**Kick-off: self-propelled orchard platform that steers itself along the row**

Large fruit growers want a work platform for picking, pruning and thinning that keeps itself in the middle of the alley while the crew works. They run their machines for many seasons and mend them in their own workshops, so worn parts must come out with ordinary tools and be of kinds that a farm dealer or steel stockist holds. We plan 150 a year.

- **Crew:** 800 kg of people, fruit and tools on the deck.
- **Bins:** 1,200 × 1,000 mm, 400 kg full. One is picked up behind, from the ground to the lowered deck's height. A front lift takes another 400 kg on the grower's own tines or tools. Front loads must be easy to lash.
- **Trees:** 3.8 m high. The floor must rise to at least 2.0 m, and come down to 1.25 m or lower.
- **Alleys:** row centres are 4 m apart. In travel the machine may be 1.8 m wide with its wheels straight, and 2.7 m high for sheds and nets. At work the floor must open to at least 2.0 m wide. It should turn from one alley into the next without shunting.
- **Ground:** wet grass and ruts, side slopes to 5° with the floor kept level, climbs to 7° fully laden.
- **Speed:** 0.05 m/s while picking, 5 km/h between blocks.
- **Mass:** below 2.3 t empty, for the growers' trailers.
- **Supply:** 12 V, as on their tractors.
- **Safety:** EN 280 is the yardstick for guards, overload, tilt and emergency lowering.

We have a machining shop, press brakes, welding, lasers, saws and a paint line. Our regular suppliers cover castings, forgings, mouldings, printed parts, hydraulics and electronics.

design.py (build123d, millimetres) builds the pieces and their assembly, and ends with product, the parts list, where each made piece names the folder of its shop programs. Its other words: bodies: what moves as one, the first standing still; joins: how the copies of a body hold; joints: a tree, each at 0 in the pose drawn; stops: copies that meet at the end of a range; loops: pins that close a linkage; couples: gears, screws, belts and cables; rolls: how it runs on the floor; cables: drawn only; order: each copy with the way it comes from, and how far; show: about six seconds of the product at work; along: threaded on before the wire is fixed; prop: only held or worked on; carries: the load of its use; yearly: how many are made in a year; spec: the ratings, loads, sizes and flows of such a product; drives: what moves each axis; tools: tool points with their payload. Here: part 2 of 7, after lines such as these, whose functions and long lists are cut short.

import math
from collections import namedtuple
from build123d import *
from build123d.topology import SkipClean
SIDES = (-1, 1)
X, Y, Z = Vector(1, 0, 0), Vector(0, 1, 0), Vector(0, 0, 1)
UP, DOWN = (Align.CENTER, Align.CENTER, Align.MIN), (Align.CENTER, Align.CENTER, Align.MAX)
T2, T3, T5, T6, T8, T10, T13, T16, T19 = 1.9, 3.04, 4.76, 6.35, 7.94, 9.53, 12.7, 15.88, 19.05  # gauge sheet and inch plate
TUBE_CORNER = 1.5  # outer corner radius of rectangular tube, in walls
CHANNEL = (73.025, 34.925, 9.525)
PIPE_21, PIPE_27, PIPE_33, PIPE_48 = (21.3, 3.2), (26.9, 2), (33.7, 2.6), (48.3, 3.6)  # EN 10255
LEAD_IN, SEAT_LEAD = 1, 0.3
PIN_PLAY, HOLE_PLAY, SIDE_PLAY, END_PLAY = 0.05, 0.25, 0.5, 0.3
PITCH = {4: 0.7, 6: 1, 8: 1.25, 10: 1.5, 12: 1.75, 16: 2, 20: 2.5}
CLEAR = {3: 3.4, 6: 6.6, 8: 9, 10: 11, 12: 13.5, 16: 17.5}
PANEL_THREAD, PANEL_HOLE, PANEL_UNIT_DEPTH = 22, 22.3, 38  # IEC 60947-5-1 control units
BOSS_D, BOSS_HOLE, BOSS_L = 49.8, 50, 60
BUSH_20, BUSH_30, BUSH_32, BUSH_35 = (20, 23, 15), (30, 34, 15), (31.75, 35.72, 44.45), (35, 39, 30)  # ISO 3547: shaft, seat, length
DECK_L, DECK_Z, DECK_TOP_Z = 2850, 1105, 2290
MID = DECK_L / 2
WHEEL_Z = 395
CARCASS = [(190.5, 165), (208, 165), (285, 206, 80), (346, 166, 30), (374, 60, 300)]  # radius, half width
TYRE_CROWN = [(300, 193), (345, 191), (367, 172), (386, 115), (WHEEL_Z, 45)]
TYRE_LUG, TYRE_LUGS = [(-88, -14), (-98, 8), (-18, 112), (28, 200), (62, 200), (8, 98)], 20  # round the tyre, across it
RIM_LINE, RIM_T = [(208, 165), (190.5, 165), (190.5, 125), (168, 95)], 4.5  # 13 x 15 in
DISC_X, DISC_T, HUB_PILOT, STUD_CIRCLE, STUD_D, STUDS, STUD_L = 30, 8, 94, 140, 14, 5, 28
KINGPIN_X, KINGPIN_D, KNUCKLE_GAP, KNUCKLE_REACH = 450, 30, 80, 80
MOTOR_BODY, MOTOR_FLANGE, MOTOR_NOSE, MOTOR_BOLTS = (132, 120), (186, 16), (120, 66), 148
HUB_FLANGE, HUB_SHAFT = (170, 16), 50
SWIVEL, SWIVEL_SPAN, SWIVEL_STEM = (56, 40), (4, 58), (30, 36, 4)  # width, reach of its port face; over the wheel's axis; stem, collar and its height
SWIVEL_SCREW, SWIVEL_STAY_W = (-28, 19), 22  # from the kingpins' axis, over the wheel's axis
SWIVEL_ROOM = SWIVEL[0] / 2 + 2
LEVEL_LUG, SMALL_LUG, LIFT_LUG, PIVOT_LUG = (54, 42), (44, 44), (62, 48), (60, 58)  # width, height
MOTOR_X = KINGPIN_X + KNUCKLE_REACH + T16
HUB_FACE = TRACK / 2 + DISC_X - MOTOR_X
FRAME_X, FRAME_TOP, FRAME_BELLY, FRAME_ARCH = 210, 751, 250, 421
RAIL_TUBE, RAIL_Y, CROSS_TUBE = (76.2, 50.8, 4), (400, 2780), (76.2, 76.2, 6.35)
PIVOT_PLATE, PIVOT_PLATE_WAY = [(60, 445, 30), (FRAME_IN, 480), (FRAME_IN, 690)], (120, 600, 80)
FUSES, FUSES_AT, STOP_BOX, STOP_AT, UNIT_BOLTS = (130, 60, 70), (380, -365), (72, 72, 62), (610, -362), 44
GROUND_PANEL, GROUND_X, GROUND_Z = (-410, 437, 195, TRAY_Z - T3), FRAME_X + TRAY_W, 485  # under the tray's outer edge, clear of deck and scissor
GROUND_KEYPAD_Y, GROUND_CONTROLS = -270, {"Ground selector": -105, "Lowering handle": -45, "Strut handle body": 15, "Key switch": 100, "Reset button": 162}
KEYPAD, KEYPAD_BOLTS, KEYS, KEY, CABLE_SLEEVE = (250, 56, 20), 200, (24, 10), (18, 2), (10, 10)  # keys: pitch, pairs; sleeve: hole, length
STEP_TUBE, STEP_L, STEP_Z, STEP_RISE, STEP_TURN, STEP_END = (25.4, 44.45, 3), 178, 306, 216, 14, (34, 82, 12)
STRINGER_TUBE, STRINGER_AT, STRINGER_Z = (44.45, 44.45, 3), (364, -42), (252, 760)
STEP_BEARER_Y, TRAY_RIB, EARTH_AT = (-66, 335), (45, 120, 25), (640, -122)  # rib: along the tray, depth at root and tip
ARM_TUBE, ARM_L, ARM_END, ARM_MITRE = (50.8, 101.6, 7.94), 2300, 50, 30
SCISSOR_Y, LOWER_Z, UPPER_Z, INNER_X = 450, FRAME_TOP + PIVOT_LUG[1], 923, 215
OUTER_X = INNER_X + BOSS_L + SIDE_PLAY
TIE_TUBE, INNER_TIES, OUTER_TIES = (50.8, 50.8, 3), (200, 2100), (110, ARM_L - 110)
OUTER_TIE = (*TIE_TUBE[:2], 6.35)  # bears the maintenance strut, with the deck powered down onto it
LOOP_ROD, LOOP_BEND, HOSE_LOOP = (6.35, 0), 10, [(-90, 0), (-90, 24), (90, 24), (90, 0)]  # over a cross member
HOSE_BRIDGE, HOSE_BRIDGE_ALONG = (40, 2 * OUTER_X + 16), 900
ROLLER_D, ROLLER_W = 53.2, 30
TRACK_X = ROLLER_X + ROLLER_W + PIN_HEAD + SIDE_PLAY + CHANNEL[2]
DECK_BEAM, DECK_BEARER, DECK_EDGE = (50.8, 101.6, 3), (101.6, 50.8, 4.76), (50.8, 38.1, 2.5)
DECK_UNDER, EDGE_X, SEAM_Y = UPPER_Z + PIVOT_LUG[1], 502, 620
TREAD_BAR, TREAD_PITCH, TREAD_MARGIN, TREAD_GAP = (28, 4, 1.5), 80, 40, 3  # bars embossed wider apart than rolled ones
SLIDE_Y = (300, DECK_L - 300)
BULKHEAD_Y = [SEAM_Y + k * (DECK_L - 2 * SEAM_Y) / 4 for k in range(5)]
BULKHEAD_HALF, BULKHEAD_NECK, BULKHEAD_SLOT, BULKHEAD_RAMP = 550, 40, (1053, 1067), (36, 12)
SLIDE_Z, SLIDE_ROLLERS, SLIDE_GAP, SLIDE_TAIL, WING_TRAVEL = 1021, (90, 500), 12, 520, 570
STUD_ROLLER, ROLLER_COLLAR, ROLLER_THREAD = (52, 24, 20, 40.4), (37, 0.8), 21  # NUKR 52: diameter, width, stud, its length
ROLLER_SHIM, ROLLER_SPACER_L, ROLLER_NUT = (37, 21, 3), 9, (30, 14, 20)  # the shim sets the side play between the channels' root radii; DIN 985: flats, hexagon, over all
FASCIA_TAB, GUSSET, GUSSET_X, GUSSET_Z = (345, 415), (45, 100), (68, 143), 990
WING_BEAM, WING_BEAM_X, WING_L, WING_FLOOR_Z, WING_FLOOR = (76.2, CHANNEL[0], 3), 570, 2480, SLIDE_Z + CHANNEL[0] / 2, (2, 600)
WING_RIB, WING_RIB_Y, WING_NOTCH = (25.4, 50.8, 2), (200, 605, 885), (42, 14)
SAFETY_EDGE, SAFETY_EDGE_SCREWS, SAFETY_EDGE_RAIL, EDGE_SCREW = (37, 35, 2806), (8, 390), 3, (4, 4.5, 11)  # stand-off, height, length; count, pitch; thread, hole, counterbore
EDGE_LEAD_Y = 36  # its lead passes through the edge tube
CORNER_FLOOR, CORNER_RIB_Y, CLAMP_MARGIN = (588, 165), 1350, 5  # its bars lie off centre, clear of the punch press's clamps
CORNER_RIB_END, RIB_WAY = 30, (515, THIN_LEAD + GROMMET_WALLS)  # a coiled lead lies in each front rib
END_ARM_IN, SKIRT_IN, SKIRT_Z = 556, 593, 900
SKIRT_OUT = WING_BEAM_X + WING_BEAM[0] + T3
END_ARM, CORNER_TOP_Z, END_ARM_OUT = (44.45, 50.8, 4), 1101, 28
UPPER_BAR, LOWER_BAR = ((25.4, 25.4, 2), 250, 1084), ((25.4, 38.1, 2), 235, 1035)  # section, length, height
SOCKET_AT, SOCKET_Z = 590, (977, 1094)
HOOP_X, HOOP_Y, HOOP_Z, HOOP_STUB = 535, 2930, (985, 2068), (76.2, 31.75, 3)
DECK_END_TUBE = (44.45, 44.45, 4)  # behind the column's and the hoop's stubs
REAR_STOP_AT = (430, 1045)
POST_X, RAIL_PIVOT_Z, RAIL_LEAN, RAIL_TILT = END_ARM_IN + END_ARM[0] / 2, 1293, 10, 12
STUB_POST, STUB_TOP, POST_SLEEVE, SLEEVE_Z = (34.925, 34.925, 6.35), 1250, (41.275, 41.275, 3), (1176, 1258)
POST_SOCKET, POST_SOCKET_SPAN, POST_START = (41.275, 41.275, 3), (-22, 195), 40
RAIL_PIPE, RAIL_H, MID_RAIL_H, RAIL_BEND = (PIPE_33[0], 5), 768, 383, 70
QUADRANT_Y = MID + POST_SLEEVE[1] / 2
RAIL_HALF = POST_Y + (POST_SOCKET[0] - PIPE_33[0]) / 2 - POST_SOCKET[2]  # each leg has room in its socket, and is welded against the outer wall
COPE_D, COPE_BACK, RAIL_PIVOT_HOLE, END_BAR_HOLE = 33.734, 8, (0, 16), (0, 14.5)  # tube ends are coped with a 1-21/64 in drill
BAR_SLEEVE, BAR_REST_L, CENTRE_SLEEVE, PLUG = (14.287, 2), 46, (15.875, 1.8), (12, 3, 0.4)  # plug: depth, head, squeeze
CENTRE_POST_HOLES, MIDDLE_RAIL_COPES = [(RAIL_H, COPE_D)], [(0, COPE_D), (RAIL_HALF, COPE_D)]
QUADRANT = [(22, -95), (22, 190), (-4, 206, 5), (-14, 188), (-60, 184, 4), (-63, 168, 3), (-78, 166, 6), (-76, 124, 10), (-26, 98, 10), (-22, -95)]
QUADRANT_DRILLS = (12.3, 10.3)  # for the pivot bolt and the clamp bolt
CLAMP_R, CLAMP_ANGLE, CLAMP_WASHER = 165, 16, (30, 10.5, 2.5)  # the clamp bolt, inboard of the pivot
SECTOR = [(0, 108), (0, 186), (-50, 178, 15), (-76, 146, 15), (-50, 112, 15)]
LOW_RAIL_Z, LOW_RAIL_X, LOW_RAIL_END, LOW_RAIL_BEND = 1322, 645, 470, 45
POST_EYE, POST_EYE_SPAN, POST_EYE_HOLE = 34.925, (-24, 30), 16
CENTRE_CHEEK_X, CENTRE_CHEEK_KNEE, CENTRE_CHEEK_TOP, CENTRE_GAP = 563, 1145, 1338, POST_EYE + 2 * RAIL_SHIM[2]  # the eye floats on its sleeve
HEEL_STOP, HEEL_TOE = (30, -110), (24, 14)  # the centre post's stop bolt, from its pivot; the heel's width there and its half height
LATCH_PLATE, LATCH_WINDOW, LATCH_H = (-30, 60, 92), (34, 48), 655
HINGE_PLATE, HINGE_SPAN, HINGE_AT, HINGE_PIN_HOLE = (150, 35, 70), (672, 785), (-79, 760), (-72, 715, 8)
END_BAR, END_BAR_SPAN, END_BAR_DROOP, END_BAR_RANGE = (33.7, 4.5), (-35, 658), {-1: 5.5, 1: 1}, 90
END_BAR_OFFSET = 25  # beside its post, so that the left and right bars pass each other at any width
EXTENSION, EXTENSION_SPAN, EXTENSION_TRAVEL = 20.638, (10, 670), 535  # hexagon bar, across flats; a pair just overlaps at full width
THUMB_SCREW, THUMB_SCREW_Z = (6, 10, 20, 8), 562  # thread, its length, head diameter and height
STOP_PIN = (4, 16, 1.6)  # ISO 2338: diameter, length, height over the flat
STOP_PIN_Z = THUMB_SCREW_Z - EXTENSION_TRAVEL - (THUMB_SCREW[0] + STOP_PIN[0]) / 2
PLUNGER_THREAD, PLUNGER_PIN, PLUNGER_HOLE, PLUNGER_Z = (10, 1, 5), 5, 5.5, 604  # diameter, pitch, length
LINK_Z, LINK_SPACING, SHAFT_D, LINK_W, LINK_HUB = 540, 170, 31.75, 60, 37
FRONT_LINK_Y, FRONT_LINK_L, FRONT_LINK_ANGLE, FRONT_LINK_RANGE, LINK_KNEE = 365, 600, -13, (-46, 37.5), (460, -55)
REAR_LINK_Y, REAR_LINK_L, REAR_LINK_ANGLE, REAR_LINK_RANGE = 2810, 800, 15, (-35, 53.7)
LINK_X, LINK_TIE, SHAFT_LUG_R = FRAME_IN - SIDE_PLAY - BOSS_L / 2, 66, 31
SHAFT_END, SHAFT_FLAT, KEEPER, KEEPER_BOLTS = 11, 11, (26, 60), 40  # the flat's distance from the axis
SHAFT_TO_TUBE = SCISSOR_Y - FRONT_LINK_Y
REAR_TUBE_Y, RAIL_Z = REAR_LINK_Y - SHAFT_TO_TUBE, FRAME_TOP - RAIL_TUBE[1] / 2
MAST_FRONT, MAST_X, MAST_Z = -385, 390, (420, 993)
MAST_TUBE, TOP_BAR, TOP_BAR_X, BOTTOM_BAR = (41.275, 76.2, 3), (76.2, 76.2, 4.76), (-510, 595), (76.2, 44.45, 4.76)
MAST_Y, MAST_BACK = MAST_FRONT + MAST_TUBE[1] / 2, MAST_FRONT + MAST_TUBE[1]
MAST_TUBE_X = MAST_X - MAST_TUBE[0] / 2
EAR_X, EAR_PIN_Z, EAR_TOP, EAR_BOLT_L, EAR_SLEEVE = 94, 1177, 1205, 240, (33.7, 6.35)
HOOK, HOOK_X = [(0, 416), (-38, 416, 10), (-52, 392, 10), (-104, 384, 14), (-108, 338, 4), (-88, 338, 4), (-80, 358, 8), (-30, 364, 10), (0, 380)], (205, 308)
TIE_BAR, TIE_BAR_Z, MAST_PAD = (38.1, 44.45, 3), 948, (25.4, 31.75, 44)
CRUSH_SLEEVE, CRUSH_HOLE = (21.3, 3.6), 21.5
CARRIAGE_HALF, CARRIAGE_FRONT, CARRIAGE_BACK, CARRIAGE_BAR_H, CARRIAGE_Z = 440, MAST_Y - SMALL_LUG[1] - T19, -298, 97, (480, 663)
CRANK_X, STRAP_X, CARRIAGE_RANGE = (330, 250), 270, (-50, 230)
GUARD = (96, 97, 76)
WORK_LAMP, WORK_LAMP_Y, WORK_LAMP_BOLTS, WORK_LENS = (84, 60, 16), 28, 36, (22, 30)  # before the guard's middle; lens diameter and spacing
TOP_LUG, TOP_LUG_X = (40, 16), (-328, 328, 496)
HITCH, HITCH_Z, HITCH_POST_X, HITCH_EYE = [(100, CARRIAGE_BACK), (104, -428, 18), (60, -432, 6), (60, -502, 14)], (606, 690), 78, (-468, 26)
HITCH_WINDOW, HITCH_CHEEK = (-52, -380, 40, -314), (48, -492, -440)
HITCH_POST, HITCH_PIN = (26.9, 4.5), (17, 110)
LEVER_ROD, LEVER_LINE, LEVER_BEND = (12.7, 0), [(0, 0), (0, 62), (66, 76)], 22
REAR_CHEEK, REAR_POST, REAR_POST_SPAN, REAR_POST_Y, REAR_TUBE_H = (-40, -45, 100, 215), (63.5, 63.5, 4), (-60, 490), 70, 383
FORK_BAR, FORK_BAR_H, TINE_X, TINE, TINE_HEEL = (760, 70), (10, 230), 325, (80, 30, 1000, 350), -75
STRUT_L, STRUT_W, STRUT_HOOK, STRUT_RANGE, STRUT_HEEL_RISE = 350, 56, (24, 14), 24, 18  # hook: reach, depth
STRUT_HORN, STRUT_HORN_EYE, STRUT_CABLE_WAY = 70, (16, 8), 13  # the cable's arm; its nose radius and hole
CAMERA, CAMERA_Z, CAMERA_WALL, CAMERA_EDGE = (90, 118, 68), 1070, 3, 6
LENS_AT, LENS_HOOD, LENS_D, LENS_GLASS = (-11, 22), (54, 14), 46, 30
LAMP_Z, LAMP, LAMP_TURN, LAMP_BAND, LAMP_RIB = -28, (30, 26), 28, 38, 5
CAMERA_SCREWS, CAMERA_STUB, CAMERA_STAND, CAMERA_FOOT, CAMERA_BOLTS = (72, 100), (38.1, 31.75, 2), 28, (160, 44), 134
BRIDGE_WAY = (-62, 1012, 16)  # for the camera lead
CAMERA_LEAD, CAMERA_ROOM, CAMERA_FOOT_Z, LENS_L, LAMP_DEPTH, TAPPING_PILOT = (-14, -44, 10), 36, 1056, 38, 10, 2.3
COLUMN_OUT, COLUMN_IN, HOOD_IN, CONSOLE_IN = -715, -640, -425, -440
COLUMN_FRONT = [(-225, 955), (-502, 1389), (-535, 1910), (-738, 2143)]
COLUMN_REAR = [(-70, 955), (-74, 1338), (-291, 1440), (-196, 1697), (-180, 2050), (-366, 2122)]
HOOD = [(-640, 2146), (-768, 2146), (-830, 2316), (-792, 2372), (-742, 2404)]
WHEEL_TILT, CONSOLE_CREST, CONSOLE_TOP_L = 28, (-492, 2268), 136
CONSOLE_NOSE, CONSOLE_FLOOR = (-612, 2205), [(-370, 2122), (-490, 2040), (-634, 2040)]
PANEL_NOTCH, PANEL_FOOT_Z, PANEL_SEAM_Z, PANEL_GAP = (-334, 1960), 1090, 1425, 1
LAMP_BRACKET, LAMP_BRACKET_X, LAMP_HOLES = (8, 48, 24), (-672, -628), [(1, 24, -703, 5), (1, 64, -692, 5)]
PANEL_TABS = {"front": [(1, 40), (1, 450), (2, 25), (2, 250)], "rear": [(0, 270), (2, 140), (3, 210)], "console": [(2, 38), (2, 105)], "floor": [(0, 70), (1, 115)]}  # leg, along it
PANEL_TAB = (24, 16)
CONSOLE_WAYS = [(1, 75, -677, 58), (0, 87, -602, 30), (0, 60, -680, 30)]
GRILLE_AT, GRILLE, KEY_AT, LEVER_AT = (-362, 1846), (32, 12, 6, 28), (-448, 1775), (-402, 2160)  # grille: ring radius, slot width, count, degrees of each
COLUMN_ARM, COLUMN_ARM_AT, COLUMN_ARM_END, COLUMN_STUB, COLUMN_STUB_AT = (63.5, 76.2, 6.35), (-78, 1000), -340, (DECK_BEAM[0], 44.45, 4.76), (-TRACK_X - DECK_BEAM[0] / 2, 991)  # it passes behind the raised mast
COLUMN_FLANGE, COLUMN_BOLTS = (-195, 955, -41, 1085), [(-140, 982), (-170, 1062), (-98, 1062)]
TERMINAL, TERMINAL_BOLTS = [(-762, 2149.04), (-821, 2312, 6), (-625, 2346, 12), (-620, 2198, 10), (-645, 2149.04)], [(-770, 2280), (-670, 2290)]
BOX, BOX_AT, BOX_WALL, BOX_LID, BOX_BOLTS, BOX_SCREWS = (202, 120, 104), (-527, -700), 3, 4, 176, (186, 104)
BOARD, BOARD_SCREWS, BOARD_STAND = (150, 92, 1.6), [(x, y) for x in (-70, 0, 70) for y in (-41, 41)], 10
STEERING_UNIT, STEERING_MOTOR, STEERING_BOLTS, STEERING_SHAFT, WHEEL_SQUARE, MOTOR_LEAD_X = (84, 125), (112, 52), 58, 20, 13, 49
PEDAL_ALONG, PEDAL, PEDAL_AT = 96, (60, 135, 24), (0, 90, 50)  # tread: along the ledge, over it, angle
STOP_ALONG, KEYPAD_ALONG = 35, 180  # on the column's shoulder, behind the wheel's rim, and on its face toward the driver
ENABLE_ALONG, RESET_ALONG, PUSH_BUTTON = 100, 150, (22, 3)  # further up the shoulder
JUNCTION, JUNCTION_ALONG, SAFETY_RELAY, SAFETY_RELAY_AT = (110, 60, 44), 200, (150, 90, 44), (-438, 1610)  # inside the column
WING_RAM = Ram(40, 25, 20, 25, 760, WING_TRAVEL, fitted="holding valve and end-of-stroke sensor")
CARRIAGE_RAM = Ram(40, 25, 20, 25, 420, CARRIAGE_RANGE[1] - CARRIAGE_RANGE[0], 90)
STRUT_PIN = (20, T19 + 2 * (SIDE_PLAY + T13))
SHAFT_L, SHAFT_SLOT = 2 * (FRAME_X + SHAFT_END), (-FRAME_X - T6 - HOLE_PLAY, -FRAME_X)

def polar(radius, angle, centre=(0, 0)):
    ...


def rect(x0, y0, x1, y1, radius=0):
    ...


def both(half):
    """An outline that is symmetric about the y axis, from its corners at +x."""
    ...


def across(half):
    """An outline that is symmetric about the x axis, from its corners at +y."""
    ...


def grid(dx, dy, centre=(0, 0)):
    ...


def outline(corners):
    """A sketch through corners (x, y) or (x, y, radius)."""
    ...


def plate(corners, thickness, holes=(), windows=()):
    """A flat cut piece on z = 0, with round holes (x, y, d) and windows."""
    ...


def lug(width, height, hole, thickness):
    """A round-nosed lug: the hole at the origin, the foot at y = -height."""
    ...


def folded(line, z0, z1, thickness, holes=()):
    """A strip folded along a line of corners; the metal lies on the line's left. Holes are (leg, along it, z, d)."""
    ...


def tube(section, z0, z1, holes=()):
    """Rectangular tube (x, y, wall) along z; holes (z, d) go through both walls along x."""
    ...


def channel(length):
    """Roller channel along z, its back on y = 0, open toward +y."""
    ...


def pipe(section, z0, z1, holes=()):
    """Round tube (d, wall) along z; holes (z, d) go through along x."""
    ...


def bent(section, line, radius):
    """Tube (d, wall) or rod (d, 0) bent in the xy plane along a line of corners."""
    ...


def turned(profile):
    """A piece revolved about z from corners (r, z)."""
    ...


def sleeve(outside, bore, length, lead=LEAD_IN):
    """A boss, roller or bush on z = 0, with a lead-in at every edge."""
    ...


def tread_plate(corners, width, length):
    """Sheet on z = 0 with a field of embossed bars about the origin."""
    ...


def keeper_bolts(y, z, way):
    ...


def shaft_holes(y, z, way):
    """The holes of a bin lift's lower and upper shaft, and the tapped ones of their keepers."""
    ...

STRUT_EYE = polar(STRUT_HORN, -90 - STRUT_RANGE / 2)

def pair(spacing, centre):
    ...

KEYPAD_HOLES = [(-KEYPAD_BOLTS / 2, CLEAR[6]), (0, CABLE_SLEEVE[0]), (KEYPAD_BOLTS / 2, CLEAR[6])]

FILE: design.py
def make_ground_panel():
    holes = [(GROUND_KEYPAD_Y + y, GROUND_Z, d) for y, d in KEYPAD_HOLES] + [(y, GROUND_Z, PANEL_HOLE) for y in GROUND_CONTROLS.values()]
    return plate(rect(*GROUND_PANEL, 4), T5, holes)


def make_step_bearer():
    return tube(RAIL_TUBE, *STEP_BEARER_Y)


def make_step_arm():
    return tube(STRINGER_TUBE, FRAME_X + RAIL_TUBE[0], STRINGER_AT[0] - STRINGER_TUBE[0] / 2)


def make_step_stringer():
    return tube(STRINGER_TUBE, *STRINGER_Z)


def make_step():
    with BuildPart() as part:
        add(tube(STEP_TUBE, -STEP_TUBE[0], STEP_L))
        split(bisect_by=Plane.XY.rotated((0, -STEP_TURN, 0)))
    return part.part


def make_step_end():
    width, height, radius = STEP_END
    return plate(both([(width / 2, 0, 3), (width / 2, height, radius)]), T5)


# ---------------------------------------------------------------- scissor
ARM_HOLES = [(k * ARM_L / 2, BOSS_HOLE) for k in range(3)]


def make_scissor_arm():
    slant = Vector(0, *polar(1, 90 - ARM_MITRE))
    with BuildPart() as part:
        add(tube(ARM_TUBE, -2 * ARM_END, ARM_L + 2 * ARM_END, ARM_HOLES))
        split(bisect_by=Plane((0, 0, -ARM_END), z_dir=slant))
        split(bisect_by=Plane((0, 0, ARM_L + ARM_END), z_dir=-slant))
    return part.part


def make_scissor_boss():
    return sleeve(BOSS_D, BUSH_35[1], BOSS_L)


def make_lift_cross_tube():
    return tube(CROSS_TUBE, ARM_TUBE[0] / 2 - INNER_X, INNER_X - ARM_TUBE[0] / 2)


def make_inner_arm_tie():
    return tube(TIE_TUBE, ARM_TUBE[0] / 2 - INNER_X, INNER_X - ARM_TUBE[0] / 2)


def make_outer_arm_tie():
    return tube(OUTER_TIE, ARM_TUBE[0] / 2 - OUTER_X, OUTER_X - ARM_TUBE[0] / 2)


def make_inner_hose_loop():
    return bent(LOOP_ROD, HOSE_LOOP, LOOP_BEND)


def make_outer_hose_loop():
    return bent(LOOP_ROD, HOSE_LOOP, LOOP_BEND)


def make_hose_bridge():
    width, length = HOSE_BRIDGE
    return plate(rect(-length / 2, -width / 2, length / 2, width / 2, 6), T8)


def make_maintenance_strut():
    """Lies on an axle pivot plate. The locking handle on the ground panel pulls it up onto its heel, where its end stands in the path of the outer arms' tie."""
    r, half, (reach, depth) = STRUT_W / 2, RAIL_Z - PIVOT_PLATE[2][1], STRUT_HOOK
    heel = Vector(-SMALL_LUG[1], STRUT_HEEL_RISE).rotate(Axis.Z, -STRUT_RANGE)
    head, (x, y), (nose, hole) = STRUT_L - 2 * reach, STRUT_EYE, STRUT_HORN_EYE
    horn = [(x - nose, y - nose, nose - 2), (x + nose, y - nose, nose - 2), (r, -r, nose)]
    return plate([*horn, (head - reach, -r), (head, -half), (STRUT_L, -half), (STRUT_L, half - T10, 3), (STRUT_L + reach, half - T8), (STRUT_L + reach, half - T10 + depth, 4),
                  (head, half - T10 + depth), (head - reach, r), (r, r), (heel.X + T10, heel.Y), (heel.X, heel.Y)], T19, [(0, 0, STRUT_PIN[0] + HOLE_PLAY), (x, y, hole)])


def make_scissor_roller():
    return sleeve(ROLLER_D, BUSH_35[1], ROLLER_W)


# ---------------------------------------------------------------- main deck
def make_deck_beam():
    return tube(DECK_BEAM, T5, DECK_L - T5)


EDGE_SCREW_Y = [(k - (SAFETY_EDGE_SCREWS[0] - 1) / 2) * SAFETY_EDGE_SCREWS[1] for k in range(SAFETY_EDGE_SCREWS[0])]


def make_deck_edge_tube():
    with BuildPart() as part:
        add(tube(DECK_EDGE, T5, DECK_L - T5, [(EDGE_LEAD_Y, CABLE_SLEEVE[0])]))
        with Locations(*[Plane((0, 0, MID + y), z_dir=X) for y in EDGE_SCREW_Y]):
            Cylinder(EDGE_SCREW[0] / 2, DECK_EDGE[0], align=UP, mode=Mode.SUBTRACT)
    return part.part


def make_deck_end_tube():
    return tube(DECK_END_TUBE, -BULKHEAD_HALF, BULKHEAD_HALF)


def make_deck_pivot_bearer():
    return tube(DECK_BEARER, -TRACK_X - DECK_BEAM[0], TRACK_X + DECK_BEAM[0])


def fascia(holes):
    (inner, outer), half, low = FASCIA_TAB, EDGE_X + DECK_EDGE[0], DECK_UNDER - DECK_BEAM[1] - 6
    return plate(both([(inner, DECK_UNDER, 6), (inner, low, 6), (outer, low, 6), (half, DECK_UNDER, 10), (half, DECK_Z - T3)]), T5, holes)


def make_front_fascia():
    return fascia([])


def make_rear_fascia():
    return fascia([(*REAR_STOP_AT, 14), *[(x, z, CLEAR[6]) for x, z in pair(UNIT_BOLTS, REAR_STOP_AT)]])


def bulkhead(half, thickness, holes, knee=()):
    """A cross plate with a slot at each side, in which a side deck's floor slides."""
    low, high = BULKHEAD_SLOT
    r, (ramp, drop) = (high - low) / 2, BULKHEAD_RAMP  # the ramp picks up a floor that sags under a worker
    return plate(both([*knee, (half, DECK_UNDER, 8), (half, low - drop, 8), (half - ramp, low, 20), (BULKHEAD_NECK, low, r), (BULKHEAD_NECK, high, r), (EDGE_X, high), (EDGE_X, DECK_Z - T3)]), thickness, holes)


def make_deck_bulkhead():
    return bulkhead(FASCIA_TAB[1], T6, [])


def make_slide_bulkhead():
    wall, foot = TRACK_X + DECK_BEAM[0] + SIDE_PLAY, DECK_UNDER - DECK_BEAM[1]
    knee = [(wall, DECK_UNDER, 4), (wall, foot, 2), (FASCIA_TAB[1], foot, 6)]  # under each outer roller, welded down the deck beam's outer wall on both faces
    return bulkhead(BULKHEAD_HALF, T8, [(s * x, SLIDE_Z, STUD_ROLLER[2] + HOLE_PLAY) for s in SIDES for x in SLIDE_ROLLERS], knee)


END_TREAD, MIDDLE_TREAD = (2 * EDGE_X, SEAM_Y - TREAD_GAP / 2), (2 * EDGE_X, DECK_L - 2 * SEAM_Y - TREAD_GAP)
WING_TREAD = (WING_FLOOR[1] - WING_FLOOR[0], WING_L)
WING_NOTCH_Y = sorted(y - MID for y in (*SLIDE_Y, *BULKHEAD_Y))


def make_end_tread_plate():
    width, length = END_TREAD
    return tread_plate(rect(-width / 2, -length / 2, width / 2, length / 2), width, length)


def make_middle_tread_plate():
    width, length = MIDDLE_TREAD
    return tread_plate(rect(-width / 2, -length / 2, width / 2, length / 2), width, length)


def make_fascia_gusset():
    depth, height = GUSSET
    return plate([(0, 0), (0, height), (-T6, height), (-depth, T6), (-depth, 0)], T10)


def make_hoop_stub():
    return tube(HOOP_STUB, DECK_L, HOOP_Y - COPE_BACK, [(HOOP_Y, COPE_D)])


HOOP_LINE = [(-HOOP_X, HOOP_Z[0]), (-HOOP_X, HOOP_Z[1]), (HOOP_X, HOOP_Z[1]), (HOOP_X, HOOP_Z[0])]


def make_rear_hoop():
    return bent(PIPE_33, HOOP_LINE, RAIL_BEND)


def make_column_stub():
    return tube(COLUMN_STUB, COLUMN_ARM_AT[0] + COLUMN_ARM[0] / 2, 0)


def make_column_arm():
    return tube(COLUMN_ARM, COLUMN_IN + T10, COLUMN_ARM_END)


def make_column_flange():
    return plate(rect(*COLUMN_FLANGE, 10), T10, [(y, z, CLEAR[12]) for y, z in COLUMN_BOLTS])


# ---------------------------------------------------------------- side decks
def make_side_deck_beam():
    return tube(WING_BEAM, -WING_L / 2, WING_L / 2)


def make_slide_channel():
    return channel(WING_BEAM_X + SLIDE_TAIL)


def make_roller_spacer():
    return pipe(EAR_SLEEVE, 0, ROLLER_SPACER_L)


def make_side_deck_rib():
    return tube(WING_RIB, WING_FLOOR[0] + T8, WING_BEAM_X)


def make_side_deck_floor():
    (width, length), (deep, wide) = WING_TREAD, WING_NOTCH
    notches = [(x - width / 2, y + s * wide / 2) for y in reversed(WING_NOTCH_Y) for x, s in ((0, 1), (deep, 1), (deep, -1), (0, -1))]
    return tread_plate(rect(-width / 2, -length / 2, width / 2, length / 2) + notches, width - 2 * deep, length)


def make_corner_floor():
    width, length = CORNER_FLOOR
    return tread_plate(rect(-width / 2, -length / 2 - CLAMP_MARGIN, width / 2, length / 2 - CLAMP_MARGIN), width, length)


def make_corner_rib():
    with BuildPart() as part:
        add(tube(WING_RIB, CORNER_RIB_END, END_ARM_IN))
        with Locations(Plane((0, 0, RIB_WAY[0]), z_dir=-Y)):
            Cylinder(RIB_WAY[1] / 2, WING_RIB[1], align=UP, mode=Mode.SUBTRACT)
    return part.part


def make_side_deck_skirt():
    return folded([(SKIRT_OUT, SKIRT_Z), (SKIRT_OUT, DECK_Z), (SKIRT_IN, DECK_Z), (SKIRT_IN, WING_FLOOR_Z + T3)], -WING_L / 2, WING_L / 2, T3)


def make_side_deck_end_plate():
    return plate([(END_ARM_IN, SKIRT_Z, 3), (SKIRT_OUT, SKIRT_Z, 3), (SKIRT_OUT, DECK_Z, 3), (SKIRT_IN, DECK_Z, 3), (SKIRT_IN, WING_FLOOR_Z), (END_ARM_IN, WING_FLOOR_Z)], T6)


END_ARM_L = MID - WING_L / 2 - T6 + END_ARM_OUT
CORNER = (SKIRT_OUT - T3 - END_ARM_IN - END_ARM[0], END_ARM_L - END_ARM_OUT)


def make_side_deck_end_arm():
    return tube(END_ARM, 0, END_ARM_L)


def make_end_arm_cap():
    width, height, wall = END_ARM
    return plate(rect(1 - width / 2, 1 - height / 2, width / 2 - 1, height / 2 + CORNER_TOP_Z - WING_FLOOR_Z, wall), T3)


def make_corner_skirt():
    length = math.hypot(*CORNER)
    return plate([(0, WING_FLOOR_Z - END_ARM[1]), (0.4 * length, SKIRT_Z, 20), (length, SKIRT_Z), (length, CORNER_TOP_Z), (0, CORNER_TOP_Z)], T3)


def make_corner_top():
    (width, length), inner = CORNER, SKIRT_IN - END_ARM_IN - END_ARM[0]
    return plate([(inner, 0), (width, 0), (0.1 * width, 0.9 * length), (inner, 0.9 * length)], T3)


def make_upper_toe_bar():
    return tube(UPPER_BAR[0], 0, UPPER_BAR[1])


def make_lower_toe_bar():
    return tube(LOWER_BAR[0], 0, LOWER_BAR[1])


def make_corner_socket():
    return pipe(PIPE_33, *SOCKET_Z)


# ---------------------------------------------------------------- guardrails
def make_stub_post():
    return tube(STUB_POST, WING_FLOOR_Z, STUB_TOP)


def make_post_sleeve():
    return tube(POST_SLEEVE, *SLEEVE_Z)

QUADRANT_HOLES = [(0, 0, QUADRANT_DRILLS[0]), (*polar(CLAMP_R, 90 + CLAMP_ANGLE), QUADRANT_DRILLS[1])]


def make_quadrant_plate():
    return plate(QUADRANT, T13, QUADRANT_HOLES)


LOW_RAIL_Y = QUADRANT_Y + T13 + PIPE_21[0] / 2
LOW_RAIL_LINE = [(LOW_RAIL_END, -LOW_RAIL_Y), (LOW_RAIL_X, -LOW_RAIL_Y), (LOW_RAIL_X, LOW_RAIL_Y), (LOW_RAIL_END, LOW_RAIL_Y)]
TOP_RAIL_LINE = [(-RAIL_HALF, POST_START), (-RAIL_HALF, RAIL_H), (RAIL_HALF, RAIL_H), (RAIL_HALF, POST_START)]
HEEL_BOLT = Vector(POST_X, RAIL_PIVOT_Z) + Vector(*HEEL_STOP).rotate(Axis.Z, -RAIL_LEAN)


def make_low_rail():
    return bent(PIPE_21, LOW_RAIL_LINE, LOW_RAIL_BEND)


def make_centre_post_cheek():
    outer = LOW_RAIL_X - PIPE_21[0] / 2
    corners = [(SKIRT_IN, DECK_Z), (SKIRT_OUT, DECK_Z), (outer, CENTRE_CHEEK_KNEE), (outer, CENTRE_CHEEK_TOP, 5), (CENTRE_CHEEK_X - 6, CENTRE_CHEEK_TOP, 5), (CENTRE_CHEEK_X, CENTRE_CHEEK_KNEE, 20)]
    return plate(corners, T6, [(POST_X, RAIL_PIVOT_Z, 12 + HOLE_PLAY), (HEEL_BOLT.X, HEEL_BOLT.Y, 12 + HOLE_PLAY)])


def make_top_rail():
    return bent(RAIL_PIPE, TOP_RAIL_LINE, RAIL_BEND)


def make_centre_post():
    return pipe(RAIL_PIPE, POST_EYE_SPAN[1], RAIL_H - COPE_BACK, CENTRE_POST_HOLES)


def make_centre_post_eye():
    with BuildPart() as part:
        with BuildSketch(Plane.XY.offset(POST_EYE_SPAN[0])):
            Rectangle(POST_EYE, POST_EYE)
        extrude(amount=POST_EYE_SPAN[1] - POST_EYE_SPAN[0])
        Cylinder(POST_EYE_HOLE / 2, POST_EYE, rotation=(0, 90, 0), mode=Mode.SUBTRACT)
    return part.part


def make_centre_post_heel():
    """With the rail leaning out it bears on the stop bolt between the cheeks, so that the centre post takes its share of a push."""
    (x, z), (width, half), root, top = HEEL_STOP, HEEL_TOE, POST_EYE / 2, POST_EYE_SPAN[0]
    face = x + CENTRE_SLEEVE[0] / 2
    return plate([(-root, top), (root, top), (face + width, z + 2 * half, 20), (face + width, z - half, 8), (face, z - half, 3), (face, z + half, 8), (-root, top - root, 12)], T19)


def make_middle_rail():
    return pipe(PIPE_27, COPE_BACK, RAIL_HALF - COPE_BACK, MIDDLE_RAIL_COPES)


def make_post_socket():
    return tube(POST_SOCKET, *POST_SOCKET_SPAN, [RAIL_PIVOT_HOLE])


def make_sector_plate():
    with BuildPart() as part:
        with BuildSketch():
            add(outline([(u - POST_SOCKET[0] / 2, *rest) for u, *rest in SECTOR]))
            SlotArc(Edge.make_circle(CLAMP_R, start_angle=90 + CLAMP_ANGLE + RAIL_LEAN - RAIL_TILT, end_angle=90 + CLAMP_ANGLE + RAIL_LEAN), 10 + HOLE_PLAY, mode=Mode.SUBTRACT)
        extrude(amount=T6)
    return part.part


def make_rail_latch_plate():
    inner, outer, height = LATCH_PLATE
    with BuildPart() as part:
        add(folded([(inner, 0), (outer, 0), (outer, PIPE_33[0] + T3)], 0, height, T3))
        with BuildSketch(Plane.XZ), Locations((0, height / 2)):
            RectangleRounded(*LATCH_WINDOW, T3)
        extrude(amount=-T3, mode=Mode.SUBTRACT)
    return part.part


HINGE_GAP = END_BAR[0] + 2 * END_PLAY


def make_hinge_web():
    return plate(rect(-PIPE_33[0] / 2, HINGE_SPAN[0], END_BAR_OFFSET + HINGE_GAP / 2 + T8, HINGE_SPAN[1]), T13)


def make_hinge_plate():
    (reach, top_r, bottom_r), (low, high), web = HINGE_PLATE, HINGE_SPAN, -PIPE_33[0] / 2 - T13
    return plate([(web, low), (web, high), (-reach, high, top_r), (-reach, low, bottom_r)], T8, [(*HINGE_AT, 10 + HOLE_PLAY), HINGE_PIN_HOLE])


def make_end_bar_rest():
    """Ties the two hinge plates. The shut bar lies on it, and the open bar's tail meets its end."""
    return plate(rect(0, -HINGE_GAP / 2, BAR_REST_L, HINGE_GAP / 2), T10)


def make_end_bar_pivot_sleeve():
    return pipe(BAR_SLEEVE, -HINGE_GAP / 2, HINGE_GAP / 2)


def make_end_post_sleeve():
    return pipe(CENTRE_SLEEVE, 0, POST_SOCKET[0] + 2 * END_PLAY)


def make_centre_post_sleeve():
    return pipe(CENTRE_SLEEVE, -CENTRE_GAP / 2, CENTRE_GAP / 2)


def make_end_bar():
    with BuildPart() as part:
        add(pipe(END_BAR, *END_BAR_SPAN, [END_BAR_HOLE]))
        for z, d in ((THUMB_SCREW_Z, THUMB_SCREW[0]), (PLUNGER_Z, PLUNGER_THREAD[0])):
            with Locations(Plane((0, 0, z), z_dir=X)):
                Cylinder(d / 2, END_BAR[0], align=UP, mode=Mode.SUBTRACT)
    return part.part


def make_end_bar_extension():
    """Drawn out of the end bars, a pair of these shuts the widened deck. The thumb screw clamps on a flat, and meets the stop pin at full travel, where the plunger drops into its hole."""
    with BuildPart() as part:
        with BuildSketch(Plane.XY.offset(EXTENSION_SPAN[0])):
            RegularPolygon(EXTENSION / 2, 6, major_radius=False)
        extrude(amount=EXTENSION_SPAN[1] - EXTENSION_SPAN[0])
        with Locations(Plane((0, 0, STOP_PIN_Z), z_dir=Y)):
            Hole(STOP_PIN[0] / 2)
        with Locations(Plane((0, 0, PLUNGER_Z - EXTENSION_TRAVEL), z_dir=Y)):
            Hole(PLUNGER_HOLE / 2)
    return part.part


# ---------------------------------------------------------------- bin lifts
def link_arm(line):
    """A flat arm along a line of corners, with an eye for a boss at each end."""
    with BuildPart() as part:
        with BuildSketch():
            for a, b in zip(line, line[1:]):
                SlotCenterPoint(((a[0] + b[0]) / 2, (a[1] + b[1]) / 2), b, LINK_W)
            with Locations(line[0], line[-1]):
                Circle(LINK_HUB)
                Circle(BOSS_HOLE / 2, mode=Mode.SUBTRACT)
        extrude(amount=T16)
    return part.part


def make_front_link_arm():
    return link_arm([(0, 0), LINK_KNEE, (FRONT_LINK_L, 0)])


def make_rear_link_arm():
    return link_arm([(0, 0), (REAR_LINK_L, 0)])


def make_link_boss():
    return sleeve(BOSS_D, BUSH_32[1], BOSS_L)


def make_link_tie():
    return pipe(PIPE_48, T16 / 2 - LINK_X, LINK_X - T16 / 2)


def shaft_lug(reach, foot, offset=0):
    """Carries a link shaft beside the cylinder's eye: the hole at the origin, the foot at y = -reach."""
    r = SHAFT_LUG_R
    return plate([(offset + foot / 2, -reach), (r + 4, r, r - 3), (-r, r, r - 3), (-r, -r / 2, r), (offset - foot / 2, -reach)], T13, [(0, 0, SHAFT_D + HOLE_PLAY)])


def make_shaft_lug():
    return shaft_lug(SHAFT_TO_TUBE - RAIL_TUBE[0] / 2, RAIL_TUBE[1], RAIL_Z - LINK_Z - LINK_SPACING)


def make_mast_shaft_lug():
    return shaft_lug(FRONT_TIP[0] - MAST_BACK, BOTTOM_BAR[1], FRONT_TIP[1] - MAST_Z[0] + BOTTOM_BAR[1] / 2)


def make_link_shaft():
    """A keeper in the slot at one end holds it against turning and sliding; the other end floats in its plate."""
    with BuildPart() as part:
        Cylinder((SHAFT_D - PIN_PLAY) / 2, SHAFT_L)
        chamfer(part.edges().filter_by(GeomType.CIRCLE), LEAD_IN)
        with Locations((SHAFT_FLAT, 0, SHAFT_SLOT[0])):
            Box(SHAFT_D, SHAFT_D, SHAFT_SLOT[1] - SHAFT_SLOT[0], align=(Align.MIN, Align.CENTER, Align.MIN), mode=Mode.SUBTRACT)
    return part.part


def make_shaft_keeper():
    width, length = KEEPER
    return plate(rect(SHAFT_FLAT, -length / 2, SHAFT_FLAT + width, length / 2, 4), T6, [(x, y, CLEAR[6]) for x, y in keeper_bolts(0, 0, 1)])


BOTTOM_BAR_SECTION = (BOTTOM_BAR[1], BOTTOM_BAR[0], BOTTOM_BAR[2])
MAST_BOLT_HOLES = [(s * MAST_TUBE_X, CRUSH_HOLE) for s in SIDES]
FRONT_TIP = polar(FRONT_LINK_L, 180 - FRONT_LINK_ANGLE, (FRONT_LINK_Y, LINK_Z))


def make_mast_bottom_bar():
    return tube(BOTTOM_BAR_SECTION, -MAST_X - CHANNEL[1], MAST_X + CHANNEL[1], MAST_BOLT_HOLES)


def make_mast_tie_bar():
    return tube(TIE_BAR, -MAST_X - T6, MAST_X + T6, MAST_BOLT_HOLES)


def make_bottom_bar_sleeve():
    return pipe(CRUSH_SLEEVE, -BOTTOM_BAR[1], 0)


def make_tie_bar_sleeve():
    return pipe(CRUSH_SLEEVE, -TIE_BAR[0] / 2, TIE_BAR[0] / 2)


def make_mast_cheek():
    (y, z), front, top = FRONT_TIP, MAST_BACK + MAST_PAD[0], TIE_BAR_Z - TIE_BAR[1] / 2
    foot, back = MAST_Z[0] - BOTTOM_BAR[1], y + LINK_HUB
    corners = [(MAST_BACK, foot), (back, z - LINK_HUB - 4, 30), (back, z + LINK_SPACING + LINK_HUB, 60), (front + TIE_BAR[0], top), (front, top), (front, MAST_Z[0], 5), (MAST_BACK, MAST_Z[0])]
    return plate(corners, T8, shaft_holes(y, z, -1))


def make_hook_lug():
    return plate(HOOK, T13)


def make_mast_upright():
    return tube(MAST_TUBE, MAST_Z[0] + T13, MAST_Z[1])


def make_mast_channel():
    return channel(MAST_Z[1] - MAST_Z[0])


def make_mast_foot():
    width, depth, wall = MAST_TUBE
    return plate(rect(-width / 2, -depth / 2, width / 2, depth / 2, TUBE_CORNER * wall), T13, [(0, 0, 12)])


def make_mast_pad():
    thickness, width, length = MAST_PAD
    return plate(rect(-width / 2, -length / 2, width / 2, length / 2), thickness, [(0, 0, 12)])


def make_short_top_bar():
    return tube(TOP_BAR, TOP_BAR_X[0], -EAR_X - T13)


def make_long_top_bar():
    return tube(TOP_BAR, EAR_X + T13, TOP_BAR_X[1])


def make_top_bar_lug():
    length, height = TOP_LUG
    return plate(both([(length / 2, 0), (length / 4, height, 8)]), T19)


def make_mast_ear():
    half = TOP_BAR[0] / 2 + T6
    return plate(both([(half, MAST_Z[1] - T6, 4), (half, EAR_TOP, 30)]), T13, [(0, EAR_PIN_Z, CARRIAGE_RAM.pin + HOLE_PLAY)])


def make_mast_bridge():
    return plate(rect(-EAR_X, MAST_Z[1], EAR_X, MAST_Z[1] + TOP_BAR[1] + T13), T8, [BRIDGE_WAY, *[(x, z, 6) for x, z in pair(CAMERA_BOLTS, (0, CAMERA_FOOT_Z))]])


def make_ear_sleeve():
    return pipe(EAR_SLEEVE, CARRIAGE_RAM.eye / 2, EAR_X)


def make_carriage_front_bar():
    return plate(rect(-CARRIAGE_HALF, 0, CARRIAGE_HALF, CARRIAGE_BAR_H, 3), T19)


def make_carriage_cranked_bar():
    half = [(CRANK_X[1], CARRIAGE_BACK), (CRANK_X[0], CARRIAGE_FRONT), (CARRIAGE_HALF, CARRIAGE_FRONT)]
    return folded([(-x, y) for x, y in reversed(half)] + half, 0, CARRIAGE_BAR_H, T10)


def make_carriage_strap():
    front = CARRIAGE_FRONT + T19
    return folded([(-STRAP_X, front), (-STRAP_X, CARRIAGE_BACK), (STRAP_X, CARRIAGE_BACK), (STRAP_X, front)], 0, CARRIAGE_BAR_H, T10)


def make_carriage_side():
    (low, high), step = CARRIAGE_Z, CARRIAGE_Z[0] + CARRIAGE_BAR_H + T10
    corners = [(CARRIAGE_FRONT + T19, low), (MAST_BACK, low, 10), (MAST_BACK, high + CARRIAGE_BAR_H), (CARRIAGE_FRONT + T10, high + CARRIAGE_BAR_H), (CARRIAGE_FRONT + T10, high), (CARRIAGE_FRONT + T19, step)]
    return plate(corners, T8, [(MAST_Y, z + CARRIAGE_BAR_H / 2, STUD_ROLLER[2] + HOLE_PLAY) for z in CARRIAGE_Z])


def make_roller_guard():
    reach, height, depth = GUARD
    holes = [(1, (height + s * WORK_LAMP_BOLTS) / 2, WORK_LAMP_Y, CLEAR[6]) for s in SIDES]
    return folded([(0, -height / 2), (reach, -height / 2), (reach, height / 2), (0, height / 2)], -depth / 2, depth / 2, T5, holes)


def make_small_cylinder_lug():
    return lug(*SMALL_LUG, WING_RAM.pin + HOLE_PLAY, T13)


HITCH_POST_Y = CARRIAGE_FRONT + T19 / 2


def make_hitch_plate():
    posts = [(s * HITCH_POST_X, HITCH_POST_Y, PIPE_27[0] + BOSS_HOLE - BOSS_D) for s in SIDES]
    return plate(both(HITCH), T13, [(0, *HITCH_EYE), *posts], [rect(*HITCH_WINDOW, 20)])


def make_hitch_post():
    return pipe(HITCH_POST, CARRIAGE_Z[0] + CARRIAGE_BAR_H, HITCH_Z[1] + T13 + T5)


def make_hitch_cheek():
    return plate(rect(HITCH_CHEEK[1], HITCH_Z[0] + T13, HITCH_CHEEK[2], HITCH_Z[1]), T10)


def make_hose_crook():
    return bent(LEVER_ROD, LEVER_LINE, LEVER_BEND)


def make_rear_lift_cheek():
    return plate(rect(*REAR_CHEEK, 25), T8, shaft_holes(0, 0, 1))


def make_rear_lift_post():
    return tube(REAR_POST, *REAR_POST_SPAN)


def make_rear_lift_tube():
    return pipe(PIPE_48, -FRAME_X, FRAME_X)


def make_fork_bar():
    length, height = FORK_BAR
    return plate(rect(-length / 2, -height / 2, length / 2, height / 2, 8), T19, [(s * TINE_X, 0, 16) for s in SIDES])


# ---------------------------------------------------------------- camera
def lamp_face(side):
    """One of the two slanted faces under the lens."""
    reach = (CAMERA[0] / 2 - LAMP_RIB) / 2
    x, depth = polar(reach, LAMP_TURN)
    return Location((side * (LAMP_RIB + x), LAMP_Z, CAMERA[2] - depth), (0, side * LAMP_TURN, 0))


def make_camera_housing():
    width, height, depth = CAMERA
    with BuildPart() as part:
        Box(width, height, depth, align=UP)
        chamfer(part.edges().group_by(Axis.Z)[-1] + part.edges().filter_by(Axis.Z), CAMERA_EDGE)
        with Locations(*[lamp_face(s) for s in SIDES]):
            Box(width, LAMP_BAND, depth, align=UP, mode=Mode.SUBTRACT)
            Box(LAMP[0] + 2 * END_PLAY, LAMP[1] + 2 * END_PLAY, LAMP_DEPTH, align=DOWN, mode=Mode.SUBTRACT)
        with Locations(*[(lamp_face(s) * Pos(0, 0, -LAMP_DEPTH)).position for s in SIDES]):
            Cylinder(CAMERA_LEAD[2] / 2, depth, mode=Mode.SUBTRACT)
        with Locations((*LENS_AT, depth - CAMERA_EDGE)):
            Cylinder(LENS_HOOD[0] / 2, LENS_HOOD[1] + CAMERA_EDGE, align=UP)
        with BuildSketch():
            RectangleRounded(width - 2 * CAMERA_WALL, height - 2 * CAMERA_WALL, 2 * CAMERA_EDGE)
            with Locations(*grid(width - CAMERA_EDGE, height - CAMERA_EDGE)):
                RectangleRounded(22, 22, 5, mode=Mode.SUBTRACT)
        extrude(amount=CAMERA_ROOM, mode=Mode.SUBTRACT)
        with Locations((*LENS_AT, depth + LENS_HOOD[1])):
            Cylinder(LENS_D / 2 + END_PLAY, LENS_L, align=DOWN, mode=Mode.SUBTRACT)
            Cylinder(LENS_D / 2 - CAMERA_WALL, depth, align=DOWN, mode=Mode.SUBTRACT)
        with Locations(*grid(*CAMERA_SCREWS)):
            Cylinder(TAPPING_PILOT / 2, 12, align=UP, mode=Mode.SUBTRACT)
    return part.part


def make_camera_back():
    width, height, _ = CAMERA
    return plate(rect(-width / 2, -height / 2, width / 2, height / 2, 10), T3, [CAMERA_LEAD, *[(x, y, CLEAR[3]) for x, y in grid(*CAMERA_SCREWS)]])


def make_camera_stub():
    return tube(CAMERA_STUB, 0, CAMERA_STAND)


def make_camera_foot():
    length, height = CAMERA_FOOT
    return plate(rect(-length / 2, -height / 2, length / 2, height / 2, 6), T5, [(0, 0, CLEAR[6]), *[(x, y, CLEAR[6]) for x, y in pair(CAMERA_BOLTS, (0, 0))]])


# ---------------------------------------------------------------- column
CONSOLE_BROW = polar(CONSOLE_TOP_L, -WHEEL_TILT, CONSOLE_CREST)
CONSOLE_TOP = [(CONSOLE_BROW[0], CONSOLE_FLOOR[0][1] + T6), CONSOLE_BROW, CONSOLE_CREST, CONSOLE_NOSE]
COLUMN_MID, WHEEL_X = (COLUMN_OUT + COLUMN_IN) / 2, (COLUMN_OUT + HOOD_IN) / 2


def beside(line, leg, along, inward):
    """A point beside a leg of a line of corners, so far to its left, and the leg's direction."""
    a, b = Vector(*line[leg]), Vector(*line[leg + 1])
    way = (b - a).normalized()
    return a + way * along + Vector(-way.Y, way.X) * inward, way


def tab_places(tabs):
    return [beside(line, leg, along, T3 + PANEL_TAB[1]) for line, leg, along in tabs]


FRONT_TABS = tab_places((COLUMN_FRONT[::-1], leg, along) for leg, along in PANEL_TABS["front"])
REAR_TABS = tab_places((COLUMN_REAR, leg, along) for leg, along in PANEL_TABS["rear"])
CONSOLE_TABS = tab_places((CONSOLE_TOP, leg, along) for leg, along in PANEL_TABS["console"])
FLOOR_TABS = tab_places((CONSOLE_FLOOR[::-1], leg, along) for leg, along in PANEL_TABS["floor"])
SAFETY_RELAY_BOLTS = [(SAFETY_RELAY_AT[0], SAFETY_RELAY_AT[1] + s * UNIT_BOLTS / 2) for s in SIDES]


def make_column_side():
    head = [CONSOLE_BROW, CONSOLE_CREST, CONSOLE_NOSE, (CONSOLE_NOSE[0], TERMINAL[2][1], 15), *HOOD[:0:-1], (COLUMN_FRONT[-1][0] - T3, HOOD[0][1])]
    return plate([*COLUMN_REAR, *head, *COLUMN_FRONT[-2::-1]], T3, [(y, z, CLEAR[6]) for y, z in TERMINAL_BOLTS + SAFETY_RELAY_BOLTS])


def make_column_front():
    return folded(COLUMN_FRONT[::-1], COLUMN_OUT + T3, COLUMN_IN - T2, T3, LAMP_HOLES)


def make_column_back():
    holes = [(leg, along + s * UNIT_BOLTS / 2, CLEAR[6]) for leg, along in ((0, JUNCTION_ALONG), (1, PEDAL_ALONG)) for s in SIDES]
    holes += [(1, PEDAL_ALONG, CABLE_SLEEVE[0]), *[(4, along, PANEL_HOLE) for along in (STOP_ALONG, ENABLE_ALONG, RESET_ALONG)], *[(3, KEYPAD_ALONG + along, d) for along, d in KEYPAD_HOLES]]
    return folded(COLUMN_REAR, COLUMN_OUT + T3, COLUMN_IN - T2, T3, [(leg, along, COLUMN_MID, d) for leg, along, d in holes])


def column_edges(z, leg=0):
    """Where one leg of the column's front and rear edges is at a height."""
    return [a[0] + (b[0] - a[0]) * (z - a[1]) / (b[1] - a[1]) for a, b in (COLUMN_FRONT[leg:leg + 2], COLUMN_REAR[leg:leg + 2])]


def make_column_foot():
    walls = [T3 * math.dist(a, b) / (b[1] - a[1]) for a, b in (COLUMN_FRONT[:2], COLUMN_REAR[:2])]
    low, high = COLUMN_FRONT[0][1] + T3, PANEL_FOOT_Z
    corners = [(column_edges(z)[k] + (walls[0], -walls[1])[k], z) for k, z in ((0, low), (1, low), (1, high), (0, high))]
    return plate(corners, T13, [(y, z, 12) for y, z in COLUMN_BOLTS])


def make_panel_tab():
    return lug(*PANEL_TAB, 6, T6)


LOWER_TABS, UPPER_TABS = ([tab for tab in FRONT_TABS + REAR_TABS if s * (tab[0].Y - PANEL_SEAM_Z) > 0] for s in SIDES)


def make_lamp_bracket():
    top, shelf, reach = LAMP_BRACKET
    line = [beside(COLUMN_FRONT[::-1], 1, along, -out)[0] for along, out in ((shelf, reach), (shelf, 0), (top, 0))]
    return folded([(p.X, p.Y) for p in line], *LAMP_BRACKET_X, T3)


def make_lower_column_panel():
    low, high = PANEL_FOOT_Z + PANEL_GAP, PANEL_SEAM_Z - PANEL_GAP
    foot, head = column_edges(low), column_edges(high, 1)
    return plate([(foot[1], low), COLUMN_REAR[1], (head[1], high), (head[0], high), COLUMN_FRONT[1], (foot[0], low)], T2, [(p.X, p.Y, CLEAR[6]) for p, _ in LOWER_TABS])


def make_upper_column_panel():
    low, (notch_y, notch_z), (ring, width, count, arc) = PANEL_SEAM_Z, PANEL_NOTCH, GRILLE
    front, rear = column_edges(low, 1)
    corners = [(rear, low), *COLUMN_REAR[2:4], (COLUMN_REAR[4][0] - T3, notch_z), (notch_y, notch_z, 5), (notch_y, CONSOLE_FLOOR[1][1] - T3),
               (CONSOLE_FLOOR[2][0] - T3, CONSOLE_FLOOR[1][1] - T3), (CONSOLE_FLOOR[2][0] - T3, COLUMN_FRONT[3][1]), *COLUMN_FRONT[:1:-1], (front, low)]
    with BuildPart() as part:
        add(plate(corners, T2, [(*KEY_AT, PANEL_HOLE), (*GRILLE_AT, CLEAR[6]), *[(p.X, p.Y, CLEAR[6]) for p, _ in UPPER_TABS]]))
        with BuildSketch(Plane(GRILLE_AT, x_dir=Y)), PolarLocations(0, count):
            SlotArc(Edge.make_circle(ring, start_angle=-arc / 2, end_angle=arc / 2), width)
        extrude(amount=T2, mode=Mode.SUBTRACT)
    return part.part


def make_hood():
    line = HOOD[::-1]
    return folded(line, COLUMN_OUT + T3, HOOD_IN, T3, [(3, BOX_AT[1] - line[3][0], x, CLEAR[6]) for x, _ in pair(BOX_BOLTS, BOX_AT)])


def make_console_top():
    shaft = (CONSOLE_TOP_L / 2, WHEEL_X)
    holes = [(1, *shaft, STEERING_SHAFT + 10), (1, shaft[0], WHEEL_X + MOTOR_LEAD_X, CLEAR[10]), *[(1, along, x, CLEAR[10]) for along, x in grid(STEERING_BOLTS, STEERING_BOLTS, shaft)]]
    return folded(CONSOLE_TOP, COLUMN_OUT + T3, CONSOLE_IN - T2, T3, holes)


def make_console_floor():
    return folded(CONSOLE_FLOOR[::-1], COLUMN_OUT + T3, CONSOLE_IN - T2, T3, CONSOLE_WAYS)


def make_console_cover():
    corners = [*CONSOLE_FLOOR[::-1], *CONSOLE_TOP[1:], (CONSOLE_NOSE[0], TERMINAL[3][1] - T10), (CONSOLE_FLOOR[2][0], HOOD[0][1])]
    return plate([(y, z, 4) for y, z in corners], T2, [(*LEVER_AT, PANEL_HOLE), *[(p.X, p.Y, CLEAR[6]) for p, _ in CONSOLE_TABS + FLOOR_TABS]])


def make_interface_board():
    length, width, thickness = BOARD
    return plate(rect(-length / 2, -width / 2, length / 2, width / 2), thickness, [(x, y, 3.2) for x, y in BOARD_SCREWS])


# ---------------------------------------------------------------- bought units
def tapped(d, mouths, way, depth, pitch=None):
    return [{"male": False, "d": d, "pitch": pitch or PITCH[d], "from": list(mouth), "to": list(Vector(mouth) + way * depth)} for mouth in mouths]


def studs(d, roots, way, length, pitch=None):
    return [{**thread, "male": True} for thread in tapped(d, roots, way, length, pitch)]


def on_base(points, z=0):
    return [(x, y, z) for x, y in points]


WHEEL = "wheel 31x15.5-15, lugged implement tyre on a 13x15 rim, 5 x 140"
STUD_PLACES = [polar(STUD_CIRCLE / 2, k * 360 / STUDS) for k in range(STUDS)]


def make_tyre():
    with BuildPart() as part:
        for side in SIDES:
            with BuildSketch(*[Plane.YZ.rotated((0, 0, (k + side / 4) * 360 / TYRE_LUGS)).offset(TYRE_CROWN[0][0] + 5) for k in range(TYRE_LUGS)]):
                add(outline([(y, side * z) for y, z in TYRE_LUG]))
            extrude(amount=WHEEL_Z / 3)
        add(turned(across(TYRE_CROWN)), mode=Mode.INTERSECT)
        add(turned(across(CARCASS)))
    return part.part


def make_rim():
    (lip, half), (seat, _), (_, shoulder), (well, floor) = RIM_LINE
    inner = [(well - RIM_T, floor + 2), (seat - RIM_T, shoulder + 2), (seat - RIM_T, half + RIM_T, RIM_T), (lip, half + RIM_T)]
    with BuildPart() as part:
        add(turned(across(inner + RIM_LINE)))
        with BuildSketch(Plane.XY.offset(DISC_X)):
            Circle(well - 1)
            Circle(HUB_PILOT / 2 + HOLE_PLAY, mode=Mode.SUBTRACT)
            with Locations(*STUD_PLACES):
                Circle(STUD_D / 2 + 1, mode=Mode.SUBTRACT)
        extrude(amount=DISC_T)
    return part.part


def make_wheel_nut():
    with BuildPart() as part:
        with BuildSketch():
            RegularPolygon(11, 6, major_radius=False)
            Circle(STUD_D / 2, mode=Mode.SUBTRACT)
        extrude(amount=16)
    return part.part


WHEEL_MOTOR = "steerable hydraulic orbital wheel motor 400 cc, 700 N m at 130 bar, with its four ports in a swivel on the steering axis, taper roller bearings, seals, case drain, two-channel speed pickup and a 1000 N m spring brake with a release port of its own, open at 17 bar"

def make_wheel_motor():
    (low, high), (stem, collar, collar_h) = SWIVEL_SPAN, SWIVEL_STEM
    with BuildPart() as part:
        Cylinder(MOTOR_BODY[0] / 2, MOTOR_BODY[1], align=DOWN)
        Cylinder(MOTOR_NOSE[0] / 2, MOTOR_FLANGE[1] + MOTOR_NOSE[1], align=UP)
        chamfer(part.edges().group_by(Axis.Z)[0] + part.edges().group_by(Axis.Z)[-1], 6)
        add(plate(rect(*[s * MOTOR_FLANGE[0] / 2 for s in (-1, -1, 1, 1)], 19), MOTOR_FLANGE[1], [(x, y, CLEAR[12]) for x, y in grid(MOTOR_BOLTS, MOTOR_BOLTS)]))
        Cylinder((HUB_SHAFT + PIN_PLAY) / 2, HUB_FACE, align=UP, mode=Mode.SUBTRACT)
        Cylinder(HUB_SHAFT * 0.7, MOTOR_FLANGE[1] + 0.2, mode=Mode.SUBTRACT)
        with Locations((0, low - END_PLAY, KINGPIN_X - MOTOR_X + SWIVEL_ROOM)):
            Box(MOTOR_BODY[0], *MOTOR_BODY, align=(Align.CENTER, Align.MIN, Align.MAX), mode=Mode.SUBTRACT)
        with Locations(Plane((0, high, KINGPIN_X - MOTOR_X), z_dir=Y)):
            Cylinder(stem / 2, high, align=DOWN)
            Cylinder(collar / 2, collar_h, align=DOWN)
    return part.part


SWIVEL_HOLES = [(SWIVEL_SCREW[0], s * SWIVEL[0] / 2, SWIVEL_SCREW[1]) for s in SIDES]


def make_motor_swivel():
    (width, reach), (low, high), (stem, collar, collar_h) = SWIVEL, SWIVEL_SPAN, SWIVEL_STEM
    with BuildPart() as part:
        with BuildSketch(Plane.XY.offset(low)):
            add(outline(across([(width / 2, width / 2, width / 2), (-reach, width / 2, 3)])))
        extrude(amount=high - low)
        with Locations((0, 0, high)):
            CounterBoreHole((stem + PIN_PLAY) / 2, collar / 2 + END_PLAY, collar_h + END_PLAY)
        with Locations(*[Plane(hole, z_dir=Y * s) for s, hole in zip(SIDES, SWIVEL_HOLES)]):
            Cylinder(3, 12, align=DOWN, mode=Mode.SUBTRACT)
    return part.part
